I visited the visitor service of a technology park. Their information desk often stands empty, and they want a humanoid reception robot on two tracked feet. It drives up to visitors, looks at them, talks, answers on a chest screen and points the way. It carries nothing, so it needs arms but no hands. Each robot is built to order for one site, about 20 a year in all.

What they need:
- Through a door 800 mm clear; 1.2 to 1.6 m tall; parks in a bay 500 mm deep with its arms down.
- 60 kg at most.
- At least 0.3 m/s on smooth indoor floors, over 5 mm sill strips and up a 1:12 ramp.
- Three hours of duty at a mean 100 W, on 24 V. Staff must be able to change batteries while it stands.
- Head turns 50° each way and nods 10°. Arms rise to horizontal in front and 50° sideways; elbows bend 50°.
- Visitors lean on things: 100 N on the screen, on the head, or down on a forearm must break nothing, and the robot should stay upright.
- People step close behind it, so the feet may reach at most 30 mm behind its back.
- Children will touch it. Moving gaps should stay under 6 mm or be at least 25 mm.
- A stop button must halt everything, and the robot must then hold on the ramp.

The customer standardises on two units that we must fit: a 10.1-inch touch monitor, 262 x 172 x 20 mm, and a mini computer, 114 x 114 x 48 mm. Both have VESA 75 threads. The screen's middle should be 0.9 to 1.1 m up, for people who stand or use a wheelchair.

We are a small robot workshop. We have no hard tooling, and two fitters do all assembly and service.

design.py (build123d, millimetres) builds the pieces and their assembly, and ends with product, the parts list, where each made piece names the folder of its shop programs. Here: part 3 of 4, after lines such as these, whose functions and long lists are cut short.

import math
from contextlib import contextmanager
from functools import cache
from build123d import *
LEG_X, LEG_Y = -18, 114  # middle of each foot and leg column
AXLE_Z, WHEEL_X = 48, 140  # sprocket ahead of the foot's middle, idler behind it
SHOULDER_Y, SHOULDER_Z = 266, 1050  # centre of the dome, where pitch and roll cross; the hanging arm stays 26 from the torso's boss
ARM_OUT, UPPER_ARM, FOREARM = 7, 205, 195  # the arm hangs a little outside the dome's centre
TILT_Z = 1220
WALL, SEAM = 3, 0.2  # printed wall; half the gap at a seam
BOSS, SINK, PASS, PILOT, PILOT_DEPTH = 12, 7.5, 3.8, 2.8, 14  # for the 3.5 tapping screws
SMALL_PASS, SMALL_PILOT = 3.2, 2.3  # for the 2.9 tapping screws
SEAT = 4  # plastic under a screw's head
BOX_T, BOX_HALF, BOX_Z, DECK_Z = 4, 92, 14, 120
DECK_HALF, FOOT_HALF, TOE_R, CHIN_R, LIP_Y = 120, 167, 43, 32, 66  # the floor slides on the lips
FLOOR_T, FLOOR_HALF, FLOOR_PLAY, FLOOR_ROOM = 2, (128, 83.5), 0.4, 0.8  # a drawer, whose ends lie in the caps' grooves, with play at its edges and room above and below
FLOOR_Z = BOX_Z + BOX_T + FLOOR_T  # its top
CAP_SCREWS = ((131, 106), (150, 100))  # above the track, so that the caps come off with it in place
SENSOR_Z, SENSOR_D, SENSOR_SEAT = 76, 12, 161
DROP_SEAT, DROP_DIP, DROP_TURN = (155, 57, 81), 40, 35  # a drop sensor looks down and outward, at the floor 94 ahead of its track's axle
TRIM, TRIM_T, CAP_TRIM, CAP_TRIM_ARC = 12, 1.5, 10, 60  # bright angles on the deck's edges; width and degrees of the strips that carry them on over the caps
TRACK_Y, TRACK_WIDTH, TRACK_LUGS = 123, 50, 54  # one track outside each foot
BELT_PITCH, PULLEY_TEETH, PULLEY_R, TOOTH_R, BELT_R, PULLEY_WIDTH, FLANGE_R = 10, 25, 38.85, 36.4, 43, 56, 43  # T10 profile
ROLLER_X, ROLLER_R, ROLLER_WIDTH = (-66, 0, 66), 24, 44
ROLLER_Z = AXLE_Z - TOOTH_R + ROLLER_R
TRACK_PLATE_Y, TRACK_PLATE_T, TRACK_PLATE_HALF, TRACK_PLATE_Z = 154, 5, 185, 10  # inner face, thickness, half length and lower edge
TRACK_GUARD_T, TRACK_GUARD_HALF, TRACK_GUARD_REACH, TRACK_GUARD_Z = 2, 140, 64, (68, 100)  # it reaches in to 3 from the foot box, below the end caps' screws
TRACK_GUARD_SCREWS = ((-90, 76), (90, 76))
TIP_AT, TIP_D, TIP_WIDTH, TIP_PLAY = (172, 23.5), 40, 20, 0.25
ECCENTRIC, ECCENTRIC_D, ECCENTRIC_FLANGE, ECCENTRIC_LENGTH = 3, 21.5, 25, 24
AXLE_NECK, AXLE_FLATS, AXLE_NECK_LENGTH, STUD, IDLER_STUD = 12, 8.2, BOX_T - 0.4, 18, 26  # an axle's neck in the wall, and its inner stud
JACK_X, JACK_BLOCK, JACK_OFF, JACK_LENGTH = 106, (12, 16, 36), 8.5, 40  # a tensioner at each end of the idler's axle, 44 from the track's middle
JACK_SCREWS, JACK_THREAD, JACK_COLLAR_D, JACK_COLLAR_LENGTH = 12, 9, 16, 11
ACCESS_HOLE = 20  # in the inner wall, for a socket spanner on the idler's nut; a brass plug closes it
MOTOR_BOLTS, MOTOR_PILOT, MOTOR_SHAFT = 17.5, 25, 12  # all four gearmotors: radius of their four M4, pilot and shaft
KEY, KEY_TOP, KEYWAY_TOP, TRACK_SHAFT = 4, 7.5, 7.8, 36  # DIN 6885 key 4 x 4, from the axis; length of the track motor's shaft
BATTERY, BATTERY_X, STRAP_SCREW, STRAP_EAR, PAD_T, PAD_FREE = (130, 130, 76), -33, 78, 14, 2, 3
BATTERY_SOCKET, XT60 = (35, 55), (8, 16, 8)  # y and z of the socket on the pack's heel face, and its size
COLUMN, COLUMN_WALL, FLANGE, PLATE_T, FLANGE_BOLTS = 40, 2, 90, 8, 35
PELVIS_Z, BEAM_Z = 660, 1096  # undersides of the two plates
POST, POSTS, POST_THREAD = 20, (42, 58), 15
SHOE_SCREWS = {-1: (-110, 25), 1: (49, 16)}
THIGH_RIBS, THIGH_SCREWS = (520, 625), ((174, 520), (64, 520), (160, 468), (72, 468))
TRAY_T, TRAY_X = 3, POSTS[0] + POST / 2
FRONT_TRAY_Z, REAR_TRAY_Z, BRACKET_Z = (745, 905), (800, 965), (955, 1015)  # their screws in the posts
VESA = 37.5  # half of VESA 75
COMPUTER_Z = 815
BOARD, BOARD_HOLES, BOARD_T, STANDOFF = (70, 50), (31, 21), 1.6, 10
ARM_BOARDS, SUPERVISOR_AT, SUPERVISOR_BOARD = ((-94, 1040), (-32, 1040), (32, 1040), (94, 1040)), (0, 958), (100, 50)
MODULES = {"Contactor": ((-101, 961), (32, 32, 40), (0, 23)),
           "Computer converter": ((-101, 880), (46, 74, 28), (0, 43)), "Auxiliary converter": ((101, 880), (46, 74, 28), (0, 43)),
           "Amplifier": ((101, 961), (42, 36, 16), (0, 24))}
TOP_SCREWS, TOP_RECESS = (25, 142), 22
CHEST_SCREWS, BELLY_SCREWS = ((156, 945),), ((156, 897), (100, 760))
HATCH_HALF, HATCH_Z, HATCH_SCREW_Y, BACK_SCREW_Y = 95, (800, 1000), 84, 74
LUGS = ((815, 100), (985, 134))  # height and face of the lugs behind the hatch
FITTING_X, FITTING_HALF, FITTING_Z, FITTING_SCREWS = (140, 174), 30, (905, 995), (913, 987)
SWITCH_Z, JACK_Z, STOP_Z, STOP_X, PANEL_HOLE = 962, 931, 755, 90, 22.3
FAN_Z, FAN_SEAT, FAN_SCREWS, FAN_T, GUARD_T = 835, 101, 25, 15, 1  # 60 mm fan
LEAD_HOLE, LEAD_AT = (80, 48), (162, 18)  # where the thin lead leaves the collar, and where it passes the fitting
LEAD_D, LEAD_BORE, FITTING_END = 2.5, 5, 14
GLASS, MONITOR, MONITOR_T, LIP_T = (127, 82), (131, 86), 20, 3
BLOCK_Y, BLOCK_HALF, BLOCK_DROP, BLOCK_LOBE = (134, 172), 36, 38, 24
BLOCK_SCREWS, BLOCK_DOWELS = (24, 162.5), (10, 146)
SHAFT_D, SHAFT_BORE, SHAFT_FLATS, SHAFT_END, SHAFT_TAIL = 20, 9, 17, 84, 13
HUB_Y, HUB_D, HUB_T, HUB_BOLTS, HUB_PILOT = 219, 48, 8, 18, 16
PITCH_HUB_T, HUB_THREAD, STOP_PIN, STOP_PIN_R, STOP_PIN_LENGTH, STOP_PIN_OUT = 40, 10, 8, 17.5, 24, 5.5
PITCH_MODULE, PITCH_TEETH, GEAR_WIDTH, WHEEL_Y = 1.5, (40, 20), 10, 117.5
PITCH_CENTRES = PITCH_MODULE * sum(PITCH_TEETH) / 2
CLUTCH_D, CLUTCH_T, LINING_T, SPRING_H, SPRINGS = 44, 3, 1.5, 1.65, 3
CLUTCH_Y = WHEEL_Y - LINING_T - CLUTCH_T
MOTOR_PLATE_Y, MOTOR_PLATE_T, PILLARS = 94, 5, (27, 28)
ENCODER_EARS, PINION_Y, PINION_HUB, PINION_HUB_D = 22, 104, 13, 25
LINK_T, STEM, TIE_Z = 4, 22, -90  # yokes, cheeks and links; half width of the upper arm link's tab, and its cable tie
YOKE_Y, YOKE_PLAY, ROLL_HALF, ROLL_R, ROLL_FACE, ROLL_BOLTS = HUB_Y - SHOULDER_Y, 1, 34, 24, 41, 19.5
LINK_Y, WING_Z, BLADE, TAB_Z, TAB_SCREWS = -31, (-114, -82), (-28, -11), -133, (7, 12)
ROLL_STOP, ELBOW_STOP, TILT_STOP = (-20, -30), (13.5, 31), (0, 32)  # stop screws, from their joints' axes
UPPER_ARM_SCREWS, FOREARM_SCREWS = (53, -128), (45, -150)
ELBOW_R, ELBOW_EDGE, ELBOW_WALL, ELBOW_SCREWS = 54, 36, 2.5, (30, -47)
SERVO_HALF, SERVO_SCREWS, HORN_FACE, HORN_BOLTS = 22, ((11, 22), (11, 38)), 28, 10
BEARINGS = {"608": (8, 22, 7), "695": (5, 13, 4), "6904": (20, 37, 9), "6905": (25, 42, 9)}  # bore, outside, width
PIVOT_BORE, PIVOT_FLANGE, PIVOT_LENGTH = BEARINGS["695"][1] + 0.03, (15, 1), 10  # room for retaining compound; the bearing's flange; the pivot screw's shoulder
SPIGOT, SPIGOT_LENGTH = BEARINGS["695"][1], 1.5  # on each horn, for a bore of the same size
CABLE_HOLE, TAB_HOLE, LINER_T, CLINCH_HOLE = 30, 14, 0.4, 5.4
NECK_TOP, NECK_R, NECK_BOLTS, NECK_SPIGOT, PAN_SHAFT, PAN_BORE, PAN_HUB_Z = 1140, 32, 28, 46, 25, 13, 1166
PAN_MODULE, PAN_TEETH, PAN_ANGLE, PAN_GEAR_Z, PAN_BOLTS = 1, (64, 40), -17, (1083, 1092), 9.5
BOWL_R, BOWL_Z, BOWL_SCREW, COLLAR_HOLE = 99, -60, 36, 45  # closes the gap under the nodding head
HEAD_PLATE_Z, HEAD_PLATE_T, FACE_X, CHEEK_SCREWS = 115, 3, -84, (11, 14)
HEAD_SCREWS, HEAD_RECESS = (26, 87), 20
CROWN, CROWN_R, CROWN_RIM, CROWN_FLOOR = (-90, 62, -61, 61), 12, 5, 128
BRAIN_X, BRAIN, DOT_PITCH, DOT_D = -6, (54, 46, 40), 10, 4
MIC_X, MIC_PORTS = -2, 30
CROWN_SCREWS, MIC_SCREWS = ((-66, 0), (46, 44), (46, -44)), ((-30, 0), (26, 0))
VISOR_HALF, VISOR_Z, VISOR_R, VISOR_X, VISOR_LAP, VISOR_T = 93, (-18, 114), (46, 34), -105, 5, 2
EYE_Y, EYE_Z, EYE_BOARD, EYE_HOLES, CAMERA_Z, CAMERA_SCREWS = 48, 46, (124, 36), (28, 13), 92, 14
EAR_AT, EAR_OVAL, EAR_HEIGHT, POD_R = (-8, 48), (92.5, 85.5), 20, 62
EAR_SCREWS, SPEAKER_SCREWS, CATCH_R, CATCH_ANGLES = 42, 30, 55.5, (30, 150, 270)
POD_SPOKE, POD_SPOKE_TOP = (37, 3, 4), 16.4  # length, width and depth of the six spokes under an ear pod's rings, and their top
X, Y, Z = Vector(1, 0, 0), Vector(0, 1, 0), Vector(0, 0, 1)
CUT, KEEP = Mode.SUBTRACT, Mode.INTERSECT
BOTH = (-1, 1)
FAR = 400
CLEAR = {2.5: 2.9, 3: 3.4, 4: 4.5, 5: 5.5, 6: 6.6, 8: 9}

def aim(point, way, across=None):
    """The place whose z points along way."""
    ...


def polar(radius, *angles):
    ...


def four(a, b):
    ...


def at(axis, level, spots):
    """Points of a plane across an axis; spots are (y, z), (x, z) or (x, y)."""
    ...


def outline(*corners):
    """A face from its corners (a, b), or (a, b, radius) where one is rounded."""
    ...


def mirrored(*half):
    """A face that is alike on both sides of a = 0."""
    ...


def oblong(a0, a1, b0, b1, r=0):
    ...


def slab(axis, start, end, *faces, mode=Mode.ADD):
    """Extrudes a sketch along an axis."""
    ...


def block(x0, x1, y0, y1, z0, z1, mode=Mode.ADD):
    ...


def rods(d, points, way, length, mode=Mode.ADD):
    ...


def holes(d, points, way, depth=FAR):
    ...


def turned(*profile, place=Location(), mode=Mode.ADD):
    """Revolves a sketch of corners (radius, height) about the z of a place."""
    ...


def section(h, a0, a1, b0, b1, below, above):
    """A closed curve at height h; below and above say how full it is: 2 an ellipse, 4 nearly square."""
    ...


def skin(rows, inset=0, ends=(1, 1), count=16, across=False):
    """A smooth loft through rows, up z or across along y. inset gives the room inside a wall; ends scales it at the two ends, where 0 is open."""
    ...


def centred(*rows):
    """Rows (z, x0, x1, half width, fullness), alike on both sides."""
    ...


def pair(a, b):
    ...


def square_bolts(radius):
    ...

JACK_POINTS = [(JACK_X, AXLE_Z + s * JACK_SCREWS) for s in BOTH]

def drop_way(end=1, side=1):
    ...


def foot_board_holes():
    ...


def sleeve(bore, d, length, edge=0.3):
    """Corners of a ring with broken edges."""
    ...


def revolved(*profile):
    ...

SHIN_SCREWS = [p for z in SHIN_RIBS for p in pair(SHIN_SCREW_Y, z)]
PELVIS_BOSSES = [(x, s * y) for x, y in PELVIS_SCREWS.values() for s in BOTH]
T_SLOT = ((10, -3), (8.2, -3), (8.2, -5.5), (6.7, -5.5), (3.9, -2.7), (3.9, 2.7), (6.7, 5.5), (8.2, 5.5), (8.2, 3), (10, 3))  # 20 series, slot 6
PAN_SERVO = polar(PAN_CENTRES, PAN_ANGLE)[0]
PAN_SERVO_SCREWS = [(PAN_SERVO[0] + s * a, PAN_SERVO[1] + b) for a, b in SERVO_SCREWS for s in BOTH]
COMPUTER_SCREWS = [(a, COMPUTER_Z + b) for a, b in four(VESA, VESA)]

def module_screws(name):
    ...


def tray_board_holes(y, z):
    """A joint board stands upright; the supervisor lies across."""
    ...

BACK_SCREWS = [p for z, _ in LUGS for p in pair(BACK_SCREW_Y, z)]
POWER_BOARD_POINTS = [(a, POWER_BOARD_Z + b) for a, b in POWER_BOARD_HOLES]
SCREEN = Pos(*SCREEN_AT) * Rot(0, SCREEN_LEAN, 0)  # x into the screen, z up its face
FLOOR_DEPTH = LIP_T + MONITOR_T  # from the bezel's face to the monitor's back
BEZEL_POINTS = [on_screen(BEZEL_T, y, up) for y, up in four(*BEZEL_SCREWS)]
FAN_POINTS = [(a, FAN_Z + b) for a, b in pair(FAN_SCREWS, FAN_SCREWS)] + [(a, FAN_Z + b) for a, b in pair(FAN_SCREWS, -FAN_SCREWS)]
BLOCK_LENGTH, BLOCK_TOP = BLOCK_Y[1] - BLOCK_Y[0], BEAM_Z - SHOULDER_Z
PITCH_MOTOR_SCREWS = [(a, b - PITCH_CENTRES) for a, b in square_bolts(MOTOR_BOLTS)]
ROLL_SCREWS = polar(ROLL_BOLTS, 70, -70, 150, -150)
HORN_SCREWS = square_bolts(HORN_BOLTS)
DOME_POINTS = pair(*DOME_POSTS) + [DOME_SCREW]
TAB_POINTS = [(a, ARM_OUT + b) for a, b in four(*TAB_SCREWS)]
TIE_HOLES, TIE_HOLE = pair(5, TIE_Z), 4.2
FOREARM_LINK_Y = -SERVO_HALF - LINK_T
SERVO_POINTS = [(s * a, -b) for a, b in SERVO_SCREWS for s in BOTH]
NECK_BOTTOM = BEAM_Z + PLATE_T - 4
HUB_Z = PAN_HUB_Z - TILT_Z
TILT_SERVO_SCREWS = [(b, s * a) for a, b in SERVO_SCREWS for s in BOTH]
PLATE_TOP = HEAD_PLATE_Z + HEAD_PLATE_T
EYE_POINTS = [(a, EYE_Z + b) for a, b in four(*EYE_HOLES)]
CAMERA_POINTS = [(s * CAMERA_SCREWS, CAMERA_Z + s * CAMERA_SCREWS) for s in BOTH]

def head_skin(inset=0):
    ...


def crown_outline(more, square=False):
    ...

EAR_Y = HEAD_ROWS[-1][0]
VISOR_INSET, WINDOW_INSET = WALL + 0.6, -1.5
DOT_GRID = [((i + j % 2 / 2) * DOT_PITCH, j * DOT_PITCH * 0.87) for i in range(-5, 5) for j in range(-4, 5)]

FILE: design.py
SOUND_HOLES = [(BRAIN_X + x, y) for x, y in DOT_GRID if math.hypot(x / BRAIN[0], y / BRAIN[1]) < 0.86]  # in line through window and dome, down to the microphones


def make_crown_window():
    with BuildPart() as window:
        add(head_skin(WINDOW_INSET))
        slab("z", PLATE_TOP, FAR, crown_outline(-CROWN_RIM - 0.3, square=True), mode=KEEP)
        add(head_skin(WINDOW_INSET + VISOR_T), mode=CUT)
        holes(DOT_D, at("z", PLATE_TOP, SOUND_HOLES), Z)
    return window.part


def brain(less):
    a, b, c = (v - less for v in BRAIN)
    rows = [(CROWN_FLOOR - 12, 1), (CROWN_FLOOR + 0.2 * c, 0.98), (CROWN_FLOOR + 0.55 * c, 0.83), (CROWN_FLOOR + 0.85 * c, 0.53), (CROWN_FLOOR + c, 0.15)]
    return skin(centred(*[(z, BRAIN_X - f * a, BRAIN_X + f * a, f * b, 2.3) for z, f in rows]), count=10)


def make_crown_tray():
    """The window's raised surround, and under it the dotted dome over the microphones."""
    with BuildPart() as tray:
        add(head_skin(WINDOW_INSET - 0.5))
        slab("z", PLATE_TOP, FAR, crown_outline(0), mode=KEEP)
        with BuildPart(mode=CUT):  # rebate for the window
            slab("z", PLATE_TOP, FAR, crown_outline(-CROWN_RIM, square=True))
            add(head_skin(WINDOW_INSET + VISOR_T + 0.2), mode=CUT)
        with BuildPart(mode=CUT):
            slab("z", CROWN_FLOOR, FAR, crown_outline(-CROWN_RIM - 3))
            add(brain(0), mode=CUT)
        add(brain(2.5), mode=CUT)
        holes(DOT_D, at("z", CROWN_FLOOR, SOUND_HOLES), Z)
        holes(SMALL_PILOT, at("z", PLATE_TOP, CROWN_SCREWS), Z, 8.5)
    return tray.part


def make_ear_surround():
    deck = EAR_HEIGHT - WALL
    with BuildPart() as surround:
        for z, a, b in ((0, *EAR_OVAL), (EAR_HEIGHT, POD_R + 2, POD_R + 2)):
            add(Face(section(z, -a, a, -b, b, 2.05 if z == 0 else 2, 2.05 if z == 0 else 2)))
        loft()
        with BuildPart(mode=CUT):
            for z, a, b in ((0, EAR_OVAL[0] - 5, EAR_OVAL[1] - 5), (deck, POD_R + 1, POD_R)):
                add(Face(section(z, -a, a, -b, b, 2, 2)))
            loft()
            holes(BOSS, at("z", 0, pair(EAR_SCREWS, 0)), Z)
            holes(8, at("z", 9, [(0, s * SPEAKER_SCREWS) for s in BOTH]), Z)
            with Locations((0, 0, 16)), PolarLocations(CATCH_R, 3, CATCH_ANGLES[0]):
                Box(11, 14, 10, mode=CUT)
        holes(46.5, [(0, 0, 0)], Z)
        holes(SINK, at("z", SEAT, pair(EAR_SCREWS, 0)), Z)
        holes(PASS, at("z", 0, pair(EAR_SCREWS, 0)), Z)
        holes(SMALL_PILOT, at("z", 9, [(0, s * SPEAKER_SCREWS) for s in BOTH]), Z)
        with Locations((0, 0, 16)), PolarLocations(CATCH_R - 1.5, 3, CATCH_ANGLES[0]):
            Box(3.2, 8.6, 12, mode=CUT)
    return surround.part


def make_ear_pod():
    """Stepped cap with ring slots over the speaker; three catches hold it, and let go when it is prised off."""
    with BuildPart() as pod:
        turned((POD_R, 0), (POD_R, 5, 2), (52, 9), (50, 9), (50, 12.5, 1.5), (40, 14), (38, 14), (38, 17, 1.5), (0, 18.5), (0, 16),
               (35.5, 14.5), (35.5, 11.8), (47.5, 10.2), (47.5, 6.8), (51, 6.8), (POD_R - 2.5, 3.4), (POD_R - 2.5, 0))
        with BuildPart(mode=CUT):
            for r in range(7, 36, 6):
                turned((r - 1.2, 12), (r + 1.2, 12), (r + 1.2, 20), (r - 1.2, 20))
        with Locations((0, 0, POD_SPOKE_TOP)), PolarLocations(0, 6):  # spokes under the ribs
            Box(*POD_SPOKE, align=(Align.MIN, Align.CENTER, Align.MAX))
        for angle in CATCH_ANGLES:
            catch = outline((CATCH_R - 1.5, 6.5), (CATCH_R - 1.5, -13), (CATCH_R - 0.7, -13), (CATCH_R + 0.7, -9.7), (CATCH_R + 0.7, -9.1), (CATCH_R, -9.1), (CATCH_R, 6))
            add(Rot(0, 0, angle) * Solid.extrude(Plane.XZ.offset(-4) * catch, Y * -8))
    return pod.part


# ================================================================ bought pieces, to their catalogue sizes
def hexagon(af):
    return outline(*polar(af / math.sqrt(3), *range(0, 360, 60)))


def make_screw(kind, d, length):
    with BuildPart() as screw:
        if kind == "ISO4762":
            r, h = {2.5: 4.5, 3: 5.5, 5: 8.5, 6: 10, 8: 13}[d] / 2, d
        else:
            r, h = 0.95 * d, 0.55 * d if kind == "ISO7380" else 0.83 * d
        tip = (0.1 * d, 0.8 * d) if kind == "TAPPING" else (0.38 * d, 0.12 * d)
        crown = ((r, 0.9 * h), (0.9 * r, h)) if kind == "ISO4762" else ((r, 0.15 * h), (0.85 * r, 0.55 * h), (0.45 * r, h))
        turned((0, -length), (tip[0], -length), (d / 2, tip[1] - length), (d / 2, 0), (r, 0), *crown, (0, h))
        slab("z", h / 2, h, hexagon(0.62 * d), mode=CUT)
    return screw.part


def make_nut(d, af, height, *cap):
    """A hexagon nut; cap: corners of a nylon ring or a dome on it."""
    with BuildPart() as nut:
        slab("z", 0, height, hexagon(af))
        holes(d, [(0, 0, 0)], Z)
        if cap:
            turned(*cap)
    return nut.part


def make_ring(bore, d, z0, z1):
    return revolved((bore / 2, z0), (d / 2, z0), (d / 2, z1), (bore / 2, z1))


def make_cable_bush(hole, length):
    return revolved((hole / 2 - 1, -length), (hole / 2 - 0.3, -length), (hole / 2, 0.5 - length), (hole / 2, 0), (hole / 2 + 1.5, 0), (hole / 2 + 1.5, 1), (hole / 2 - 1, 1, 0.8))


def make_lead_grip():  # 4% tight in its hole and on the lead; a pull draws its flange against the wall
    r, bore = 1.04 * LEAD_BORE / 2, 0.96 * LEAD_D / 2
    return revolved((bore, -8), (r - 0.4, -8), (r, -7), (r, 0), (r + 1.5, 0), (r + 1.5, 2), (bore, 2))


def make_cable_tie():  # through the upper arm's link and round the elbow's cable
    half, face = TIE_HOLES[1][0] - 1.5, LINK_Y + LINK_T
    loop = lambda t: mirrored((half + t, LINK_Y - t, t), (half + t, face + 0.9 * t, t), (1.5, face + 3.8 + t))
    with BuildPart() as tie:
        slab("z", TIE_Z - 1.25, TIE_Z + 1.25, loop(1) - loop(0))
        block(-2, 2.5, LINK_Y - 4.5, LINK_Y - 0.5, TIE_Z - 2.25, TIE_Z + 2.25)
    return tie.part


def make_jack_screw():
    with BuildPart() as screw:
        turned((0, -JACK_LENGTH), (2, -JACK_LENGTH), (3, 1 - JACK_LENGTH), (3, -0.5), (2.5, 0), (0, 0))
        slab("z", -3.5, 0, hexagon(3), mode=CUT)
    return screw.part


def make_access_plug():  # its eight sprung fingers catch behind the wall
    r, barb = ACCESS_HOLE / 2 - 0.1, -BOX_T - 0.1
    with BuildPart() as plug:
        turned((r - 0.4, barb - 2), (r - 0.1, barb - 2), (r + 0.45, barb - 0.4), (r + 0.45, barb), (r, barb), (r, 0), (r + 2, 0), (r + 2, 3, 2), (0, 4), (0, 3.4), (r - 0.4, 2.4))
        with Locations((0, 0, -BOX_T)), PolarLocations(r, 8):
            Box(3, 3, 2 * BOX_T, mode=CUT)
    return plug.part


def make_clinch_nut():
    return revolved((2, -0.9), (CLINCH_HOLE / 2, -0.9), (CLINCH_HOLE / 2, 0), (3.95, 0), (3.95, 2), (2, 2))


def make_liner(d, z0, z1):
    return make_ring(d - 2 * LINER_T, d, z0 - 1, z1 + 1)


def make_pin(d, z0, z1):
    return revolved((0, z0), (0.39 * d, z0), (d / 2, z0 + 0.45), (d / 2, z1 - 0.4), (0.4 * d, z1), (0, z1))


def make_bearing(number, ring):
    bore, d, width = BEARINGS[number]
    race = bore + 0.32 * (d - bore)
    return revolved(*(sleeve(bore, race, width, 0.2) if ring == "inner" else sleeve(race + 0.2, d, width, 0.2)))


def make_flanged_outer():
    d, thick = PIVOT_FLANGE
    with BuildPart() as ring:
        add(make_bearing("695", "outer"))
        add(make_ring(d - 4, d, BEARINGS["695"][2] - thick, BEARINGS["695"][2]))
    return ring.part

def make_pivot_screw():
    with BuildPart() as screw:
        turned((0, -LINK_T), (1.6, -LINK_T), (2, 0.4 - LINK_T), (2, 0), (2.5, 0), (2.5, PIVOT_LENGTH), (4.5, PIVOT_LENGTH), (4.5, PIVOT_LENGTH + 3), (0, PIVOT_LENGTH + 3))
        slab("z", PIVOT_LENGTH + 1, PIVOT_LENGTH + 3, hexagon(2.5), mode=CUT)
    return screw.part


PILLAR_LENGTH = BLOCK_Y[0] - MOTOR_PLATE_Y - MOTOR_PLATE_T


def make_pillar():
    with BuildPart() as pillar:
        slab("z", 0, PILLAR_LENGTH, hexagon(8))
        rods(5, [(0, 0, 0)], -Z, 8)
        holes(5, [(0, 0, PILLAR_LENGTH)], -Z, 10)
    return pillar.part


def make_slot_nut():  # its sprung ball presses on the slot's floor, so that it stays where it is put
    with BuildPart() as nut:
        slab("x", -5, 10, mirrored((3.3, -3.3), (5.2, -1.4), (5.2, 0), (2.9, 0), (2.9, 1.2)))
        with Locations((6.5, 0, T_SLOT[4][0] - T_SLOT[1][0] + 1.75)):
            Sphere(1.75)
        holes(5, [(0, 0, -4)], Z)
    return nut.part


def make_disc_spring():  # 2.15 high when free, pressed to 1.65
    return revolved((9, 0), (8.15, 0), (8.15, 1.25), (14.9, SPRING_H), (15.75, SPRING_H), (15.75, SPRING_H - 1.25))


def round_track(s, r):
    """The point r from the wheels' centres, s along the pitch line from under the sprocket."""
    pitch_r, run = BELT_PITCH * PULLEY_TEETH / (2 * math.pi), 2 * WHEEL_X
    turn, s = divmod(s, run + math.pi * pitch_r)
    a = min(s / pitch_r, math.pi)
    x, z = -WHEEL_X - r * math.sin(a) + s - a * pitch_r, -r * math.cos(a)
    return (-x, -z) if turn % 2 else (x, z)


def make_track():
    length = 4 * WHEEL_X + BELT_PITCH * PULLEY_TEETH
    teeth = [round_track(k * BELT_PITCH + ds, r) for k in range(round(length / BELT_PITCH))
             for ds, r in ((-2.5, PULLEY_R + 0.15), (-1.6, TOOTH_R), (1.6, TOOTH_R), (2.5, PULLEY_R + 0.15))]
    lugs = [round_track(k * length / TRACK_LUGS + ds, r) for k in range(TRACK_LUGS) for ds, r in ((-4, BELT_R), (-2.5, AXLE_Z), (2.5, AXLE_Z), (4, BELT_R))]
    with BuildPart() as track:
        slab("y", -TRACK_WIDTH / 2, TRACK_WIDTH / 2, outline(*lugs) - outline(*teeth))
    return track.part


def make_track_pulley():
    half, inner, step = PULLEY_WIDTH / 2, TRACK_WIDTH / 2 + 0.5, 360 / PULLEY_TEETH
    teeth = [polar(r, k * step + a)[0] for k in range(PULLEY_TEETH) for a, r in ((-4.7, PULLEY_R), (-3.1, TOOTH_R - 0.25), (3.1, TOOTH_R - 0.25), (4.7, PULLEY_R))]
    with BuildPart() as pulley:
        slab("z", -inner, inner, outline(*teeth))
        for s in BOTH:
            rods(2 * FLANGE_R, [(0, 0, s * inner)], Z * s, half - inner)
        holes(MOTOR_SHAFT, [(0, 0, -half)], Z)
        block(0, KEYWAY_TOP, -KEY / 2, KEY / 2, -half, half, CUT)
    return pulley.part


def gearmotor(*stages):
    """A case along -z from its mounting face; stages: (diameter, length) from the gearbox back."""
    with BuildPart() as case:
        z = 0
        for d, length in stages:
            turned((0, z), (d / 2 - 0.8, z), (d / 2, z - 0.8), (d / 2, z - length + 0.8), (d / 2 - 0.8, z - length), (0, z - length))
            z -= length
        rods(MOTOR_PILOT, [(0, 0, 0)], Z, 2)
        holes(MOTOR_SHAFT + 0.1, [(0, 0, -10)], Z)
        holes(4, at("z", 0, square_bolts(MOTOR_BOLTS)), -Z, 8)
    return case.part


def make_track_motor():  # gearbox, motor, brake, encoder
    return gearmotor((44, 46), (45, 64), (42, 18), (32, 11))


def keyed_shaft(length):
    r = MOTOR_SHAFT / 2 - 0.005
    with BuildPart() as shaft:
        turned((0, -9.9), (r, -9.9), (r, length - 1), (r - 1, length), (0, length))
        block(KEY_TOP - KEY, KEY_TOP, 0.01 - KEY / 2, KEY / 2 - 0.01, 9, length - 3)
    return shaft.part


def make_track_motor_shaft():
    return keyed_shaft(TRACK_SHAFT)


def make_pitch_motor():  # gearbox, motor, encoder
    return gearmotor((42, 44), (40, 36), (30, 8))


def make_pitch_motor_shaft():
    return keyed_shaft(32)


def make_pitch_encoder():
    with BuildPart() as case:
        rods(34, [(0, 0, 0)], Z, 10)
        slab("z", 0, 3, oblong(-ENCODER_EARS - 5, ENCODER_EARS + 5, -5, 5, 5))
        holes(19.2, [(0, 0, 0)], Z)
        holes(CLEAR[3], at("z", 0, pair(ENCODER_EARS, 0)), Z)
    return case.part


def make_roll_actuator():
    with BuildPart() as case:
        turned((0, -ROLL_HALF), (ROLL_R - 1, -ROLL_HALF), (ROLL_R, 1 - ROLL_HALF), (ROLL_R, -2), (ROLL_R - 1, -1), (ROLL_R, 0), (ROLL_R, ROLL_HALF - 1),
               (ROLL_R - 1, ROLL_HALF), (6.05, ROLL_HALF), (6.05, ROLL_HALF - 8), (0, ROLL_HALF - 8))
        block(-4, 8, ROLL_R - 2, ROLL_R + 9, -7, 7)  # socket
        holes(3, at("z", ROLL_HALF, ROLL_SCREWS), -Z, 6)
    return case.part


def output_flange(face, front, stem):
    with BuildPart() as flange:
        turned((0, face - 7.9), (stem / 2, face - 7.9), (stem / 2, face + 0.3), (13, face + 0.3), (13, front), (SPIGOT / 2, front),
               (SPIGOT / 2, front + SPIGOT_LENGTH - 0.4), (SPIGOT / 2 - 0.4, front + SPIGOT_LENGTH), (0, front + SPIGOT_LENGTH))
        holes(3, at("z", front, HORN_SCREWS), -Z, 5.6)
    return flange.part


def make_roll_flange():
    return output_flange(ROLL_HALF, ROLL_FACE, 12)


def make_servo():
    with BuildPart() as case:
        slab("z", -SERVO_HALF, SERVO_HALF, oblong(-17, 17, -44, 14, 4))
        holes(10.1, [(0, 0, SERVO_HALF - 8)], Z)
        holes(6, [(0, 0, -SERVO_HALF)], Z, 2)
        for s in BOTH:
            holes(3, at("z", s * SERVO_HALF, SERVO_POINTS), Z * -s, 6)
            block(s * 15, s * 17, -14, -6, -6, 6, CUT)  # bus sockets
    return case.part


def make_servo_horn():
    return output_flange(SERVO_HALF, HORN_FACE, 10)


def make_battery():
    with BuildPart() as pack:
        slab("z", 0, BATTERY[2], oblong(-BATTERY[0] / 2, BATTERY[0] / 2, -BATTERY[1] / 2, BATTERY[1] / 2, 12))
        with Locations((BATTERY[0] / 2 + XT60[0] / 2, *BATTERY_SOCKET)):
            Box(*XT60)
    return pack.part


def make_distance_sensor():
    return revolved((0, -8), (7, -8), (7, -2), (9, -2), (9, 0), (SENSOR_D / 2, 0), (SENSOR_D / 2, FOOT_HALF - SENSOR_SEAT), (0, FOOT_HALF - SENSOR_SEAT))


def make_monitor():
    with BuildPart() as monitor:
        slab("x", LIP_T, FLOOR_DEPTH, oblong(-MONITOR[0], MONITOR[0], -MONITOR[1], MONITOR[1], 4))
        slab("x", LIP_T, LIP_T + 0.4, oblong(-111, 111, -68, 68), mode=CUT)  # the display's active area
        holes(4, at("x", FLOOR_DEPTH, four(VESA, VESA)), -X, 8)
    return monitor.part


def make_computer():
    with BuildPart() as computer:
        slab("z", 0, 48, oblong(-57, 57, -57, 57, 10))
        for k in range(-5, 6):
            block(k * 9 - 2.5, k * 9 + 2.5, -48, 48, 42, 48, CUT)
        holes(4, at("z", 0, four(VESA, VESA)), Z, 8)
    return computer.part


def make_module(name):
    """A cased unit with two ears; x is the tray's y."""
    _, (wide, long, high), (a, b) = MODULES[name]
    with BuildPart() as module:
        slab("z", 0, high, oblong(-wide / 2, wide / 2, -long / 2, long / 2, 3))
        slab("z", 0, 2, oblong(-a - 6, a + 6, -b - 6, b + 6, 4))
        for k in range(-2, 3):  # fins, or the walls between its terminals
            block(k * wide / 6 - 2, k * wide / 6 + 2, 4 - long / 2, long / 2 - 4, high - 5, high, CUT)
        holes(CLEAR[3], at("z", 0, [(-a, -b), (a, b)]), Z)
    return module.part


def make_fan():
    with BuildPart() as fan:
        slab("z", 0, FAN_T, oblong(-30, 30, -30, 30, 4))
        holes(57, [(0, 0, 0)], Z)
        rods(24, [(0, 0, 0)], Z, FAN_T)
        with Locations((0, 0, 1)), PolarLocations(20, 4):
            Box(19, 3, 2)
        with Locations((0, 0, 8)), PolarLocations(19, 7):
            Box(16, 13, 1, rotation=(35, 0, 0))
        holes(4.3, at("z", 0, four(FAN_SCREWS, FAN_SCREWS)), Z)
    return fan.part


def make_fan_guard():  # keeps fingers and harness off the blades
    with BuildPart() as guard:
        slab("z", 0, GUARD_T, oblong(-30, 30, -30, 30, 4))
        slab("z", 0, GUARD_T, *[oblong(-half, half, 7 * k - 2.5, 7 * k + 2.5, 2) for k, half in zip(range(-3, 4), (17, 24, 27, 28, 27, 24, 17))], mode=CUT)
        holes(4.3, at("z", 0, four(FAN_SCREWS, FAN_SCREWS)), Z)
    return guard.part


def make_stop_button():  # fits the standard 22 mm hole
    return revolved((0, -36), (10, -36), (10, -16), (11, -16), (11, 0), (14, 0), (14, 5), (9, 5), (9, 11), (15, 11), (15, 19, 4), (0, 21))


def make_main_switch():  # fits the standard 22 mm hole
    return revolved((0, -26), (10, -26), (10, -12), (11, -12), (11, 0), (13, 0), (13, 2, 1), (9, 2), (9, 3), (0, 3))


def make_charge_socket():
    return revolved((0, -13), (3.25, -13), (3.25, -8), (4, -8), (4, 0), (5, 0), (5, 2), (2.8, 2), (2.8, -7), (0, -7))


def make_camera():  # M12 lens
    with BuildPart() as camera:
        slab("z", 0, 7, oblong(-17, 17, -17, 17, 2))
        turned((0, 7), (8, 7), (8, 14), (6, 14), (6, 19), (7, 19), (7, 23), (0, 23.5))
        holes(2.5, at("z", 0, four(CAMERA_SCREWS, CAMERA_SCREWS)), Z, 6)
    return camera.part


def make_microphone_array():
    with BuildPart() as array:
        turned((0, 5), (35, 5), (35, 13, 2), (0, 13), place=Pos(MIC_X, 0))
        rods(7, at("z", 0, MIC_SCREWS), Z, 5)
        holes(3, at("z", 0, MIC_SCREWS), Z, 7)
        holes(3, at("z", 12, [(MIC_X + x, y) for x, y in square_bolts(MIC_PORTS)]), Z)
    return array.part


def make_speaker():
    with BuildPart() as speaker:
        turned((0, -17), (12, -17), (12, -8), (23, -2), (23, 0), (25, 0), (25, 2), (21, 2), (7, -4), (0, -2))
        for s in BOTH:
            slab("z", 0, 2, oblong(-4.5, 4.5, *sorted((s * 22, s * (SPEAKER_SCREWS + 4.5))), 3))
        holes(SMALL_PASS, at("z", 0, [(0, s * SPEAKER_SCREWS) for s in BOTH]), Z)
    return speaker.part


# ================================================================ where each copy goes, in the order of assembly
# Screws in metal, set screws and clutch nuts get medium threadlocker, for which there is no join
PLACES, BODIES, JOINS, STEPS = {}, {"frame": []}, [], [[]]
SIDES, ENDS = {-1: "left", 1: "right"}, {-1: "toe", 1: "heel"}
OVER_SPIGOT = SPIGOT_LENGTH + 0.2  # a fork comes in this far aside, and is then pushed on its horn's spigot


class Station:
    """A frame in which copies are placed. Points and ways are given in it."""

    def __init__(self, place=Location(), body="frame"):
        self.place, self.body = place, body

    def on(self, body):
        return Station(self.place, body)

    def point(self, p):
        return [round(v, 3) for v in (self.place * Pos(p)).position]

    def way(self, v):
        return [round(v, 4) for v in (self.place * Pos(v)).position - self.place.position]

    def via(self, *points):
        """Corners of a cable that move with this body."""
        return [(self.body, (self.place * Pos(p)).position) for p in points]

    def copy(self, piece, spot=Location(), body=None):
        PLACES.setdefault(piece, []).append(self.place * spot)
        name = f"{piece}-{len(PLACES[piece])}"
        BODIES.setdefault(body or self.body, []).append(name)
        return name

    def step(self, names, *moves, **words):
        """Copies come to their places by these moves, given from the place outward."""
        if len(moves) == 1:
            words |= {"from": self.way(moves[0].normalized()), "travel": round(moves[0].length, 1)}
        elif moves:
            words["path"] = [self.way(m) for m in moves]
        STEPS[-1].append({"put": names, **words})
        return names

    def put(self, piece, spot=Location(), *moves, **words):
        return self.step([self.copy(piece, spot)], *moves, **words)[0]

    def many(self, piece, points, way, travel, across=None, moves=()):
        return self.step([self.copy(piece, aim(p, way, across)) for p in points], way * travel, *moves)

    def screws(self, size, points, way, *moves):
        """Screws whose heads look along way."""
        return self.many(size, points, way, float(size.rpartition("x")[2]) + 3, moves=moves)

    def unit(self, case, output, body, spot, *moves, turn=0):
        return self.step([self.copy(case, spot), self.copy(output, spot * Rot(0, 0, turn), body)], *moves)

    def pivot(self, point, way, sheet, inner_body):
        """A flanged bearing, pushed in from outside until its flange lies on the sheet at point."""
        return self.bearing("695", aim(Vector(point) - way * (BEARINGS["695"][2] - PIVOT_FLANGE[1]), way), way, sheet, inner_body)

    def bearing(self, number, spot, way, housing, inner_body):
        rings = self.unit(f"Bearing {number} outer", f"Bearing {number} inner", inner_body, spot, way * 20)
        join(housing, rings[:1], "glue" if number == "695" else "press")
        return rings[1]

    @contextmanager
    def group(self, name, *moves):
        STEPS.append([])
        yield
        steps = STEPS.pop()
        STEPS[-1].append({"group": name, "steps": steps})
        self.step(["@" + name], *moves)


def join(one, others, kind):
    JOINS.extend([other, one, kind] for other in others)


def mount_board(st, piece, sheet, t, points, up, across):
    """Press-in standoffs from behind a sheet t thick, whose face holds the points; then the board and its screws."""
    join(sheet, st.step([st.copy("Standoff", aim(p - up * t, up)) for p in points], -up * (STANDOFF + 3)), "press")
    middle = sum(points, Vector()) / len(points)
    st.put(piece, aim(middle + up * (STANDOFF - t), up, across), up * 20)
    st.screws("Screw M3x6", [p + up * (STANDOFF - t + BOARD_T) for p in points], up)


def foot(s):
    return Station(Pos(LEG_X, s * LEG_Y, 0))


def tip_wheel(end, y):
    """A point on an anti-tip wheel's axis: its eccentric is turned up at the toe, and down at the heel."""
    return Vector(end * TIP_AT[0], y, TIP_AT[1] - end * ECCENTRIC)


def fit_end_cap(s, end):
    """Its screws have hexagon sockets: between the feet an angled key turns them."""
    st, turn, way = foot(s), Rot(0, 0, 90 - 90 * end), drop_way(end, s)
    with st.group(f"{SIDES[s]} {ENDS[end]} cap", X * end * 60):
        cap = st.put("End cap" if s == end else "Mirrored end cap", turn)
        sensors = [st.put("Distance sensor", aim((end * SENSOR_SEAT, 0, SENSOR_Z), X * end), X * -end * 60),
                   st.put("Distance sensor", aim((end * DROP_SEAT[0], s * DROP_SEAT[1], DROP_SEAT[2]), way), -way * 10, X * -end * 50)]
        trims = [st.copy("Cap trim", turn * Pos(FOOT_HALF - TOE_R, k * (BOX_HALF - CAP_TRIM / 2), DECK_Z - TOE_R)) for k in BOTH]
        join(cap, sensors + st.step(trims, Z * 20), "glue")
    for k in BOTH:
        st.screws("Tapping screw 3.5x13", at("y", k * BOX_HALF, [(end * x, z) for x, z in CAP_SCREWS]), Y * k)


def fit_jack(st, name, face, way):
    """A block with its jack screw and lock nut, on the face of a sheet that looks along way."""
    line = lambda x: [Vector(x, face, AXLE_Z) + way * JACK_OFF]
    with st.group(name, way * 30):
        st.put("Jack block", Pos(JACK_X, face, AXLE_Z) * Rot(0, 0, 90 - 90 * way.Y))
        st.many("Jack screw", line(WHEEL_X - JACK_COLLAR_D / 2 - JACK_LENGTH), -X, JACK_LENGTH, Z)
        st.many("Thin nut M6", line(JACK_X - JACK_BLOCK[0] / 2), -X, 12, Z)


def fit_leg(s):
    side, st, out = SIDES[s], foot(s), Y * s
    covers = Station(Pos(0, s * LEG_Y, 0))
    box = st.put(f"{side.title()} foot box")
    join(box, st.many("Leg cable bush", [(0, 0, DECK_Z - BOX_T)], -Z, 10), "press")
    with st.group(f"{side} column", Z * 30):
        column = st.put("Leg column", Pos(0, 0, DECK_Z + 1))
        for z, way in ((DECK_Z, -Z), (PELVIS_Z - PLATE_T, Z)):  # MIG fillet welds
            join(column, [st.put("Leg flange", Pos(0, 0, z), way * 20)], "weld")
    st.screws("Screw M8x12", at("z", DECK_Z - BOX_T, four(FLANGE_BOLTS, FLANGE_BOLTS)), -Z)
    for k in BOTH:
        join(box, [st.put("Deck trim", Pos(0, k * (BOX_HALF + TRIM_T), DECK_Z + TRIM_T) * Rot(0, 0, 90 - 90 * k) * Rot(180, 0, 0), Z * 20)], "glue")
    covers.put("Shoe toe", Location(), -X * 80)
    covers.put("Shoe heel", Location(), X * 80)
    covers.screws("Tapping screw 3.5x13", at("z", DECK_Z - BOX_T, [(x, k * y) for x, y in SHOE_SCREWS.values() for k in BOTH]), -Z)

    inside, outside, face = s * (BOX_HALF - BOX_T), s * BOX_HALF, s * (TRACK_PLATE_Y + TRACK_PLATE_T)
    st.unit("Track motor", "Track motor shaft", f"{side} sprocket", aim((-WHEEL_X, inside, AXLE_Z), out, -Z), -out * (TRACK_SHAFT + 0.5), -X * 70)
    st.screws("Screw M4x10", at("y", outside, [(a - WHEEL_X, b + AXLE_Z) for a, b in square_bolts(MOTOR_BOLTS)]), out)
    axles = [(x, ROLLER_Z) for x in ROLLER_X] + [(WHEEL_X, AXLE_Z)]
    st.many("Axle", at("y", outside, axles[:-1]), out, STUD + 4, X)
    st.many("Idler axle", at("y", outside, axles[-1:]), out, IDLER_STUD + 4, X)
    st.many("Washer M8", at("y", inside, axles[:-1]), -out, STUD)
    st.many("Jack collar", at("y", inside, axles[-1:]), -out, IDLER_STUD)
    st.many("Lock nut M8", at("y", inside - s * 1.6, axles[:-1]) + at("y", inside - s * JACK_COLLAR_LENGTH, axles[-1:]), -out, STUD)
    fit_jack(st, f"{side} inner jack", inside, -out)
    st.screws("Screw M4x10", at("y", outside, JACK_POINTS), out)
    fit_end_cap(s, -1)

    wheel = st.on(f"{side} sprocket")
    with wheel.group(f"{side} pulley", out * 40):
        pulley = wheel.put("Track pulley", aim((-WHEEL_X, s * TRACK_Y, AXLE_Z), out, -Z))
        stub = wheel.put("Stub axle", aim((-WHEEL_X, s * (TRACK_Y + PULLEY_WIDTH / 2), AXLE_Z), out), out * 25)
    join(pulley, [stub], "glue")
    for k, (x, z) in enumerate(axles, 1):
        wheel = st.on(f"{side} roller {k}" if k <= len(ROLLER_X) else f"{side} idler")
        with wheel.group(wheel.body, out * 70):
            hub = wheel.put("Road roller" if k <= len(ROLLER_X) else "Idler", aim((x, s * TRACK_Y, z), out))
            seat = lambda way, depth=0: aim(Vector(x, s * TRACK_Y, z) + way * (ROLLER_WIDTH / 2 - depth), -way)
            wheel.bearing("608", seat(out), out, hub, "frame")
            st.put("Roller spacer", seat(out, BEARINGS["608"][2]), -out * 50)
            wheel.bearing("608", seat(-out), -out, hub, "frame")
    st.many("Axle spacer", at("y", s * (TRACK_Y + ROLLER_WIDTH / 2), axles), out, 25)
    st.put("Track", Pos(0, s * TRACK_Y, AXLE_Z), in_place="wound")  # an endless band, run on over the flange while the idler is slid in
    with st.group(f"{side} track plate", out * 30):
        plate = st.put("Track plate", Pos(0, face - s * TRACK_PLATE_T / 2, 0))
        join(plate, [st.put("Stub bush", aim((-WHEEL_X, s * TRACK_PLATE_Y, AXLE_Z), out), -out * 10)], "press")
        fit_jack(st, f"{side} outer jack", face, out)
        st.screws("Screw M4x12", at("y", s * TRACK_PLATE_Y, JACK_POINTS), -out)
        for k, name in ENDS.items():
            hub = tip_wheel(k, face)
            with st.group(f"{side} {name} wheel", out * 10):
                st.put("Wheel eccentric", aim(hub, out, Z * k))
                st.on(f"{side} {name} wheel").put("Tip wheel", aim(hub + out * TIP_PLAY, out), -out * 25)
        st.screws("Screw M6x30", at("y", face + s * ECCENTRIC_LENGTH, pair(*TIP_AT)), out)
    st.many("Lock nut M6", at("y", face, axles[:-1]), out, 12)
    st.many("Jack collar", at("y", face, axles[-1:]), out, 22)
    # Both jack screws are now turned by the same amount, to 200 N of track tension and until the track runs in the middle; then the idler's nuts and the thin nuts are tightened
    st.many("Dome nut M8", at("y", face + s * JACK_COLLAR_LENGTH, axles[-1:]), out, 12)
    st.put("Track guard", Pos(0, face, 0) * Rot(0, 0, 90 - 90 * s), out * 80)
    st.screws("Screw M4x8", at("y", face + s * TRACK_GUARD_T, TRACK_GUARD_SCREWS), out)
    join(box, st.many("Access plug", at("y", -outside, axles[-1:]), -out, 10), "snap")

    with st.group(f"{side} floor", X * (FLOOR_HALF[0] + FOOT_HALF + 5)):
        floor = st.put("Foot floor")
        mount_board(st, "Track board", floor, FLOOR_T, at("z", FLOOR_Z, foot_board_holes()), Z, Y)
        battery = st.put("Battery", Pos(BATTERY_X, 0, FLOOR_Z), Z * 30)
        join(battery, [st.put("Battery pad", Pos(BATTERY_X, 0, FLOOR_Z + BATTERY[2]), Z * 10)], "glue")
        st.put("Battery strap", Pos(BATTERY_X, 0, FLOOR_Z), Z * 90)
        feet = [(BATTERY_X + k * STRAP_SCREW, 0) for k in BOTH]
        st.screws("Screw M4x10", at("z", FLOOR_Z - FLOOR_T, feet), -Z)
        st.many("Lock nut M4", at("z", FLOOR_Z + FLOOR_T, feet), Z, 10)
    fit_end_cap(s, 1)  # battery and board are plugged in through the open heel first


def fit_posts():
    st, top = Station(), PELVIS_Z + PLATE_T
    with st.group("pelvis frame", Z * 30):
        plate = st.put("Pelvis plate", Pos(0, 0, PELVIS_Z))
        join(plate, st.many("Leg cable bush", [(LEG_X, s * LEG_Y, top) for s in BOTH], Z, 10), "press")
        st.many("Post", at("z", top, four(*POSTS)), Z, 20, X)
        st.screws("Screw M5x20", at("z", PELVIS_Z, four(*POSTS)), -Z)
    st.screws("Screw M8x16", at("z", top, [(LEG_X + a, s * LEG_Y + b) for s in BOTH for a, b in four(FLANGE_BOLTS, FLANGE_BOLTS)]), Z)
    lip = T_SLOT[1][0]
    for heights, x, ways in ((FRONT_TRAY_Z, -1, (-X, -X)), (REAR_TRAY_Z, 1, (X, X)), (BRACKET_Z, -1, (-Y, Y))):
        for z in heights:
            nuts = [st.copy("Slot nut", aim(Vector(x * POSTS[0], s * POSTS[1], z) + way * lip, way, Z)) for s, way in zip(BOTH, ways)]
            st.step(nuts, Z * (BEAM_Z - z + 10))


def shoulder(s):
    """The left shoulder and arm are the right one's, turned half round."""
    return Rot(0, 0, 90 - 90 * s) * Pos(0, 0, SHOULDER_Z)


def fit_beam():
    st, top = Station(), BEAM_Z + PLATE_T
    st.put("Shoulder beam", Pos(0, 0, BEAM_Z))
    with st.group("neck housing", Z * 20):
        housing = st.put("Neck housing")
        st.bearing("6905", aim((0, 0, NECK_TOP), -Z), Z, housing, "neck")
        st.on("neck").put("Neck spacer", Pos(0, 0, NECK_BOTTOM + 9), -Z * 35)
        st.bearing("6905", aim((0, 0, NECK_BOTTOM), Z), -Z, housing, "neck")
    st.screws("Screw M4x16", at("z", BEAM_Z, square_bolts(NECK_BOLTS)), -Z)
    mesh = PAN_ANGLE + 180 + 180 / PAN_TEETH[1]
    st.unit("Servo", "Servo horn", "pan pinion", aim((*PAN_SERVO, top + SERVO_HALF), -Z, X), Z * 20, turn=-mesh)
    st.screws("Screw M3x12", at("z", BEAM_Z, PAN_SERVO_SCREWS), -Z)
    pinion = Station(Pos(*PAN_SERVO, PAN_GEAR_Z[0]) * Rot(0, 0, mesh), "pan pinion")
    pinion.put("Pan pinion", Location(), -Z * 20)
    pinion.screws("Screw M3x20", at("z", 0, HORN_SCREWS), -Z)


def fit_head_frame():
    neck = Station(Pos(0, 0, TILT_Z), "neck")
    top = neck.on("head")
    neck.put("Pan shaft", Pos(0, 0, -TILT_Z))
    neck.put("Neck bracket", Location(), Z * 10)
    neck.screws("Screw M4x12", at("z", HUB_Z + LINK_T, square_bolts(HUB_BOLTS)), Z)
    neck.unit("Servo", "Servo horn", "head", aim((0, 0, 0), -Y, Z), -Y * 40)
    neck.screws("Screw M3x8", at("y", SERVO_HALF + LINK_T, TILT_SERVO_SCREWS), Y)
    with top.group("head plate", -Y * OVER_SPIGOT, Z * 50):
        plate = top.put("Head plate")
        join(plate, top.many("Small cable bush", [(0, 0, PLATE_TOP)], Z, 10), "press")
        join(plate, top.many("Clinch nut M4", at("z", HEAD_PLATE_Z, four(*HEAD_SCREWS)), -Z, 10), "press")
        mount_board(top, "Eye board", plate, HEAD_PLATE_T, at("x", FACE_X, EYE_POINTS), -X, -Y)
        top.put("Camera", aim((FACE_X, 0, CAMERA_Z), -X, Y), -X * 20)
        top.screws("Screw M2.5x8", at("x", FACE_X + HEAD_PLATE_T, CAMERA_POINTS), X)
        with top.group("pivot cheek", -Z * 20):
            top.pivot((0, HORN_FACE + LINK_T, 0), Y, top.put("Head cheek"), "neck")
            top.screws("Screw M5x6", at("y", HORN_FACE, [TILT_STOP]), -Y)
        top.put("Head cheek", Rot(0, 0, 180), -Z * 20)
        top.screws("Screw M4x8", at("z", PLATE_TOP, four(*CHEEK_SCREWS)), Z)
        top.put("Microphone array", Pos(0, 0, PLATE_TOP), Z * 20)
        top.screws("Screw M3x8", at("z", HEAD_PLATE_Z, MIC_SCREWS), -Z)
        tray = top.put("Crown tray", Location(), Z * 30)
        top.screws("Tapping screw 2.9x9.5", at("z", HEAD_PLATE_Z, CROWN_SCREWS), -Z)
        join(tray, [top.put("Crown window", Location(), Z * 30)], "glue")
    top.screws("Screw M3x8", at("y", -HORN_FACE - LINK_T, HORN_SCREWS), -Y)
    neck.many("Pivot screw", [(0, SERVO_HALF + LINK_T, 0)], Y, 16)
    neck.put("Neck bowl", Location(), -Z * 140)
    neck.screws("Screw M3x10", at("z", BOWL_Z, pair(BOWL_SCREW, 0)), -Z)


def fit_front():
    st, face = Station(), Station(SCREEN)
    with st.group("front tray", -X * 30):
        st.put("Front tray")
        st.put("Computer", aim((-TRAY_X - TRAY_T, 0, COMPUTER_Z), -X, Y), -X * 20)
        st.screws("Screw M4x8", at("x", -TRAY_X, COMPUTER_SCREWS), X)
    st.screws("Screw M5x8", at("x", -TRAY_X - TRAY_T, [p for z in FRONT_TRAY_Z for p in pair(POSTS[1], z)]), -X)
    with st.group("screen", -X * 80):
        face.put("Screen bezel")
        face.put("Monitor", Location(), X * 20)
        st.put("Screen housing", Location(), X * 40)
        st.screws("Tapping screw 2.9x9.5", [p + X * WALL for p in BEZEL_POINTS], X)
        st.put("Screen bracket", SCREEN, X * 80)
        face.screws("Screw M4x12", at("x", FLOOR_DEPTH + WALL + TRAY_T, four(VESA, VESA)), X)
    for s in BOTH:
        st.screws("Screw M5x8", at("y", s * (POSTS[1] + POST / 2 + TRAY_T), [(-POSTS[0], z) for z in BRACKET_Z]), Y * s)


def dome_station(s, part):
    return Station(shoulder(s) * Pos(0, SHOULDER_Y, 0), f"{SIDES[s]} {part}")


def elbow_station(s, part):
    return Station(shoulder(s) * Pos(0, SHOULDER_Y + ARM_OUT, -UPPER_ARM), f"{SIDES[s]} {part}")


def fit_arm(s):
    side = SIDES[s]
    dome, upper, lower = dome_station(s, "shoulder"), dome_station(s, "upper arm"), elbow_station(s, "forearm")
    elbow = lower.on(upper.body)
    shaft = dome.put("Shoulder shaft", aim((0, -SHOULDER_Y, 0), Y, X))
    join(shaft, [dome.put("Shoulder cable bush", aim((0, -SHOULDER_Y, 0), Y), Y * 146)], "press")
    join(shaft, dome.many("Stop pin", [(0, YOKE_Y - PITCH_HUB_T - STOP_PIN_OUT + STOP_PIN_LENGTH, -STOP_PIN_R)], -Y, 30), "press")
    dome.put("Yoke", Location(), Y * 10)
    dome.screws("Screw M4x12", at("y", YOKE_Y + LINK_T, square_bolts(HUB_BOLTS)), Y)
    dome.unit("Roll actuator", "Roll flange", upper.body, aim((0, 0, 0), X, Y), Y * 50)
    dome.screws("Screw M3x8", at("x", ROLL_HALF + LINK_T, ROLL_SCREWS), X)
    with upper.group(f"{side} upper link", X * OVER_SPIGOT, -Z * 70):
        link = upper.put("Upper arm link")
        join(link, upper.many("Small cable bush", [(0, ARM_OUT, TAB_Z + LINK_T)], Z, 10), "press")
        join(link, [upper.put("Cable tie", in_place="tied")], "tie")
        upper.pivot((-ROLL_FACE - LINK_T, 0, 0), -X, link, dome.body)
        for k in BOTH:
            upper.screws("Screw M5x6", at("x", k * ROLL_FACE, [ROLL_STOP]), X * -k)
        inner = elbow.put(f"Elbow {SIDES[-s]} cheek", Rot(0, 0, 90 - 90 * s), -Z * 10)
        elbow.pivot((0, -HORN_FACE - LINK_T, 0), -Y, inner, lower.body)
        elbow.screws("Screw M5x6", [(s * ELBOW_STOP[0], -HORN_FACE, ELBOW_STOP[1])], Y)
        elbow.put(f"Elbow {side} cheek", Rot(0, 0, 90 - 90 * s), -Z * 10)
        upper.screws("Screw M4x8", at("z", TAB_Z - LINK_T, TAB_POINTS), -Z)
    upper.screws("Screw M3x8", at("x", ROLL_FACE + LINK_T, HORN_SCREWS), X)
    dome.many("Pivot screw", [(-ROLL_HALF - YOKE_PLAY - LINK_T, 0, 0)], -X, 16)
    with lower.group(f"{side} forearm link", -Y * OVER_SPIGOT, -Z * 60):
        middle = Pos(0, FOREARM_LINK_Y + LINK_T / 2, 0)
        lower.put("Forearm link", middle * Rot(0, 0, 90 - 90 * s) * middle.inverse())
        lower.unit("Servo", "Servo horn", upper.body, aim((0, 0, 0), Y, -X), Y * 20)
        lower.screws("Screw M3x8", at("y", FOREARM_LINK_Y, SERVO_POINTS), -Y)
    elbow.screws("Screw M3x8", at("y", HORN_FACE + LINK_T, HORN_SCREWS), Y)
    lower.many("Pivot screw", [(0, FOREARM_LINK_Y, 0)], -Y, 16)
    lower.put("Elbow cover A", Location(), -X * 60)
    lower.put("Elbow cover B", Location(), X * 60)
    lower.screws("Screw M3x8", at("y", FOREARM_LINK_Y - SEAT, pair(*ELBOW_SCREWS)), -Y)
    neck = dome.put("Dome inner", Location(), -Y * 205)
    dome.screws("Screw M4x10", at("y", YOKE_Y - 5, DOME_POINTS), -Y)
    join(neck, [dome.put("Dome outer", Location(), Y * 100)], "snap")
    for st, name, seam_y, spot in ((upper, "Upper arm", ARM_OUT, UPPER_ARM_SCREWS), (lower, "Forearm", 0, FOREARM_SCREWS)):
        with st.group(f"{side} {name.lower()} shell", Y * 110):
            shell = st.put(f"{name} outer")
            join(shell, st.many("Insert M3", at("y", seam_y + SEAM, pair(*spot)), -Y, 10), "press")
        st.put(f"{name} inner", Location(), -Y * 70)
        st.screws("Screw M3x10", at("y", seam_y - SEAT, pair(*spot)), -Y)

def fit_pitch_drive(s):
    """Block, clutch, motor and encoder go on the finished arm's shaft, on the bench."""
    side, st = SIDES[s], Station(shoulder(s))
    shaft, pinion = st.on(f"{side} shoulder"), st.on(f"{side} pinion")
    with st.group(f"{side} block", -Y * 100):
        housing = st.put("Shoulder block", aim((0, BLOCK_Y[0], 0), Y, -X))
        st.bearing("6904", aim((0, BLOCK_Y[0], 0), Y), -Y, housing, shaft.body)
        shaft.put("Bearing spacer", aim((0, BLOCK_Y[0] + 9, 0), Y), Y * 35)
        st.bearing("6904", aim((0, BLOCK_Y[1], 0), -Y), Y, housing, shaft.body)
        st.bearing("6904", aim((0, BLOCK_Y[0], -PITCH_CENTRES), Y), -Y, housing, pinion.body)
        join(housing, st.many("Dowel", at("z", BLOCK_TOP - 6, pair(*BLOCK_DOWELS)), Z, 10), "press")
        st.many("Pillar", at("y", BLOCK_Y[0], four(*PILLARS)), -Y, 12, Z)
        Station().put("Stop plate", Pos(0, s * (BLOCK_Y[1] + MOTOR_PLATE_T / 2), SHOULDER_Z), Y * s * 10)
        st.screws("Screw M5x12", at("y", BLOCK_Y[1] + MOTOR_PLATE_T, four(*PILLARS)), Y)
    outside, clear = WHEEL_Y + GEAR_WIDTH, SHAFT_END - 12
    for piece, y in (("Clutch spacer", outside + LINING_T + CLUTCH_T), ("Clutch plate", outside + LINING_T), ("Clutch lining", outside), ("Pitch wheel", WHEEL_Y),
                     ("Clutch lining", WHEEL_Y - LINING_T), ("Clutch plate", CLUTCH_Y)):
        shaft.put(piece, aim((0, y, 0), Y, -Z if piece == "Pitch wheel" else X), Y * (clear - y))
    for k in range(SPRINGS):  # facing each other in turn
        shaft.put("Disc spring", aim((0, CLUTCH_Y - (k + 1 - k % 2) * SPRING_H, 0), Y * (-1) ** k), -Y * 35)
    # The nut presses each spring by 0.5: 1525 N on two dry linings, which slip at 18 N m, and still at 14 after 0.4 of wear. Nothing here is oiled: the teeth have a dry film
    shaft.put("Clutch nut", aim((0, CLUTCH_Y - SPRINGS * SPRING_H, 0), -Y), -Y * 28)
    mesh = 180 / PITCH_TEETH[1]
    axis = lambda y: aim((0, y, -PITCH_CENTRES), Y, Z)
    with st.group(f"{side} pitch motor", -Y * 65):
        st.put("Motor plate", aim((0, MOTOR_PLATE_Y, 0), Y, -X))
        st.unit("Pitch motor", "Pitch motor shaft", pinion.body, axis(MOTOR_PLATE_Y), -Y * 35, turn=mesh)
        st.screws("Screw M4x10", at("y", MOTOR_PLATE_Y + MOTOR_PLATE_T, PITCH_MOTOR_SCREWS), Y)
        hub = Station(st.place * axis(PINION_Y) * Rot(0, 0, mesh), pinion.body)
        hub.put("Pitch pinion", Location(), Z * 30)
        hub.many("Set screw", [(KEY_TOP + 5, 0, PINION_HUB / 2)], X, 8)
    st.screws("Screw M5x12", at("y", MOTOR_PLATE_Y, four(*PILLARS)), -Y)
    _, ring = st.unit("Pitch encoder", "Pitch encoder ring", shaft.body, aim((0, MOTOR_PLATE_Y, 0), -Y, X), -Y * 12)
    join(f"Shoulder shaft-{1 + (s > 0)}", [ring], "glue")  # medium-strength retaining compound, so that the encoder can be drawn off
    st.screws("Screw M3x8", at("y", MOTOR_PLATE_Y - 3, pair(ENCODER_EARS, 0)), -Y)


def fit_shells():
    st, face, top = Station(), TRAY_X + TRAY_T, BEAM_Z + PLATE_T + 5
    for s in BOTH:
        leg = Station(Pos(0, s * LEG_Y, 0))
        halves = [leg.put(piece, Location(), Z * 25, X * k * 80) for piece, k in (("Shin back", 1), ("Shin front", -1))]
        join(f"Leg column-{1 + (s > 0)}", halves, "clamp")
        leg.screws("Tapping screw 3.5x13", at("x", LEG_X - SEAT, SHIN_SCREWS), -X)
    st.put("Pelvis panel", Location(), -X * 100)
    st.put("Pelvis back", Location(), X * 100)
    st.screws("Tapping screw 3.5x19", at("z", PELVIS_Z + PLATE_T, PELVIS_BOSSES), Z, Z * 30, X * 150)
    for piece, spots in (("Belly", BELLY_SCREWS), ("Chest", CHEST_SCREWS)):
        points = [p for spot in spots for p in pair(*spot)]
        with st.group(piece.lower(), -X * 220):
            shell = st.put(piece)
            join(shell, st.many("Insert M4", at("x", -face, points), X, 12), "press")
        st.screws("Screw M4x10", at("x", -TRAY_X, points), X)
    with st.group("rear tray", X * 30):
        tray = st.put("Rear tray")
        join(tray, st.many("Clinch nut M4", at("x", TRAY_X, BACK_SCREWS), -X, 10), "press")
        for spot in ARM_BOARDS:
            mount_board(st, "Joint board", tray, TRAY_T, at("x", face, tray_board_holes(*spot)), X, Z)
        mount_board(st, "Supervisor board", tray, TRAY_T, at("x", face, tray_board_holes(*SUPERVISOR_AT)), X, Y)
        mount_board(st, "Power board", tray, TRAY_T, at("x", face, POWER_BOARD_POINTS), X, Y)
        for name, ((y, z), *_) in MODULES.items():
            st.put(name, aim((face, y, z), X, Y), X * 20)
            st.screws("Screw M3x6", at("x", face + 2, module_screws(name)), X)
    st.screws("Screw M5x8", at("x", face, [p for z in REAR_TRAY_Z for p in pair(POSTS[1], z)]), X)
    for piece, (z, x) in zip(("Lower back", "Upper back"), LUGS):
        with st.group(piece.lower(), X * 160):
            shell = st.put(piece)
            join(shell, st.many("Insert M4", at("x", x, pair(HATCH_SCREW_Y, z)), X, 12), "press")
            if piece == "Lower back":
                st.many("Stop button", [(STOP_X, 0, STOP_Z)], X, 40)
                st.many("Panel nut", [(STOP_X - 4, 0, STOP_Z)], -X, 40)
        st.screws("Screw M4x10", at("x", face + 5, pair(BACK_SCREW_Y, z)), X)
    st.screws("Screw M4x12", at("z", top, four(*TOP_SCREWS)), Z)
    for s, side in SIDES.items():
        halves = [st.put(f"{side.title()} thigh {half}", Location(), X * k * 130) for half, k in (("back", 1), ("front", -1))]
        join(f"Leg column-{1 + (s > 0)}", halves, "clamp")
        st.screws("Tapping screw 3.5x13", at("x", LEG_X - SEAT, [(s * y, z) for y, z in THIGH_SCREWS]), -X)
        join(halves[0], [st.put(f"{side.title()} hip strip", Location(), Y * s * 20)], "glue")
    with st.group("hatch", X * 70):
        st.put("Hatch")
        with st.group("rear fitting", X * 20):
            fitting, (x, y), (z0, z1) = st.put("Rear fitting"), LEAD_AT, FITTING_Z
            join(fitting, st.many("Lead grip", [(x, k * y, z0 + FITTING_END) for k in BOTH], Z, 10) + st.many("Lead grip", [(x, y, z1 - FITTING_END)], -Z, 10), "press")
            for piece, nut, z in (("Main switch", "Panel nut", SWITCH_Z), ("Charge socket", "Socket nut", JACK_Z)):
                st.many(piece, [(FITTING_X[1], 0, z)], X, 30)
                st.many(nut, [(FITTING_X[1] - WALL, 0, z)], -X, 35, Y)
        st.screws("Tapping screw 3.5x13", at("x", FITTING_X[0] - SEAT, [(0, z) for z in FITTING_SCREWS]), -X)
        st.many("Fan", [(FAN_SEAT, 0, FAN_Z)], -X, 20, Y)
        st.many("Fan guard", [(FAN_SEAT - FAN_T, 0, FAN_Z)], -X, 20, Y)
        st.screws("Tapping screw 3.5x25", at("x", FAN_SEAT - FAN_T - GUARD_T, FAN_POINTS), -X)
    st.screws("Screw M4x10", [p for z, x in LUGS for p in at("x", x + SEAT, pair(HATCH_SCREW_Y, z))], X)


def ear_station(s):
    return Station(Pos(0, 0, TILT_Z) * aim((EAR_AT[0], s * EAR_Y, EAR_AT[1]), Y * s, X * -s), "head")
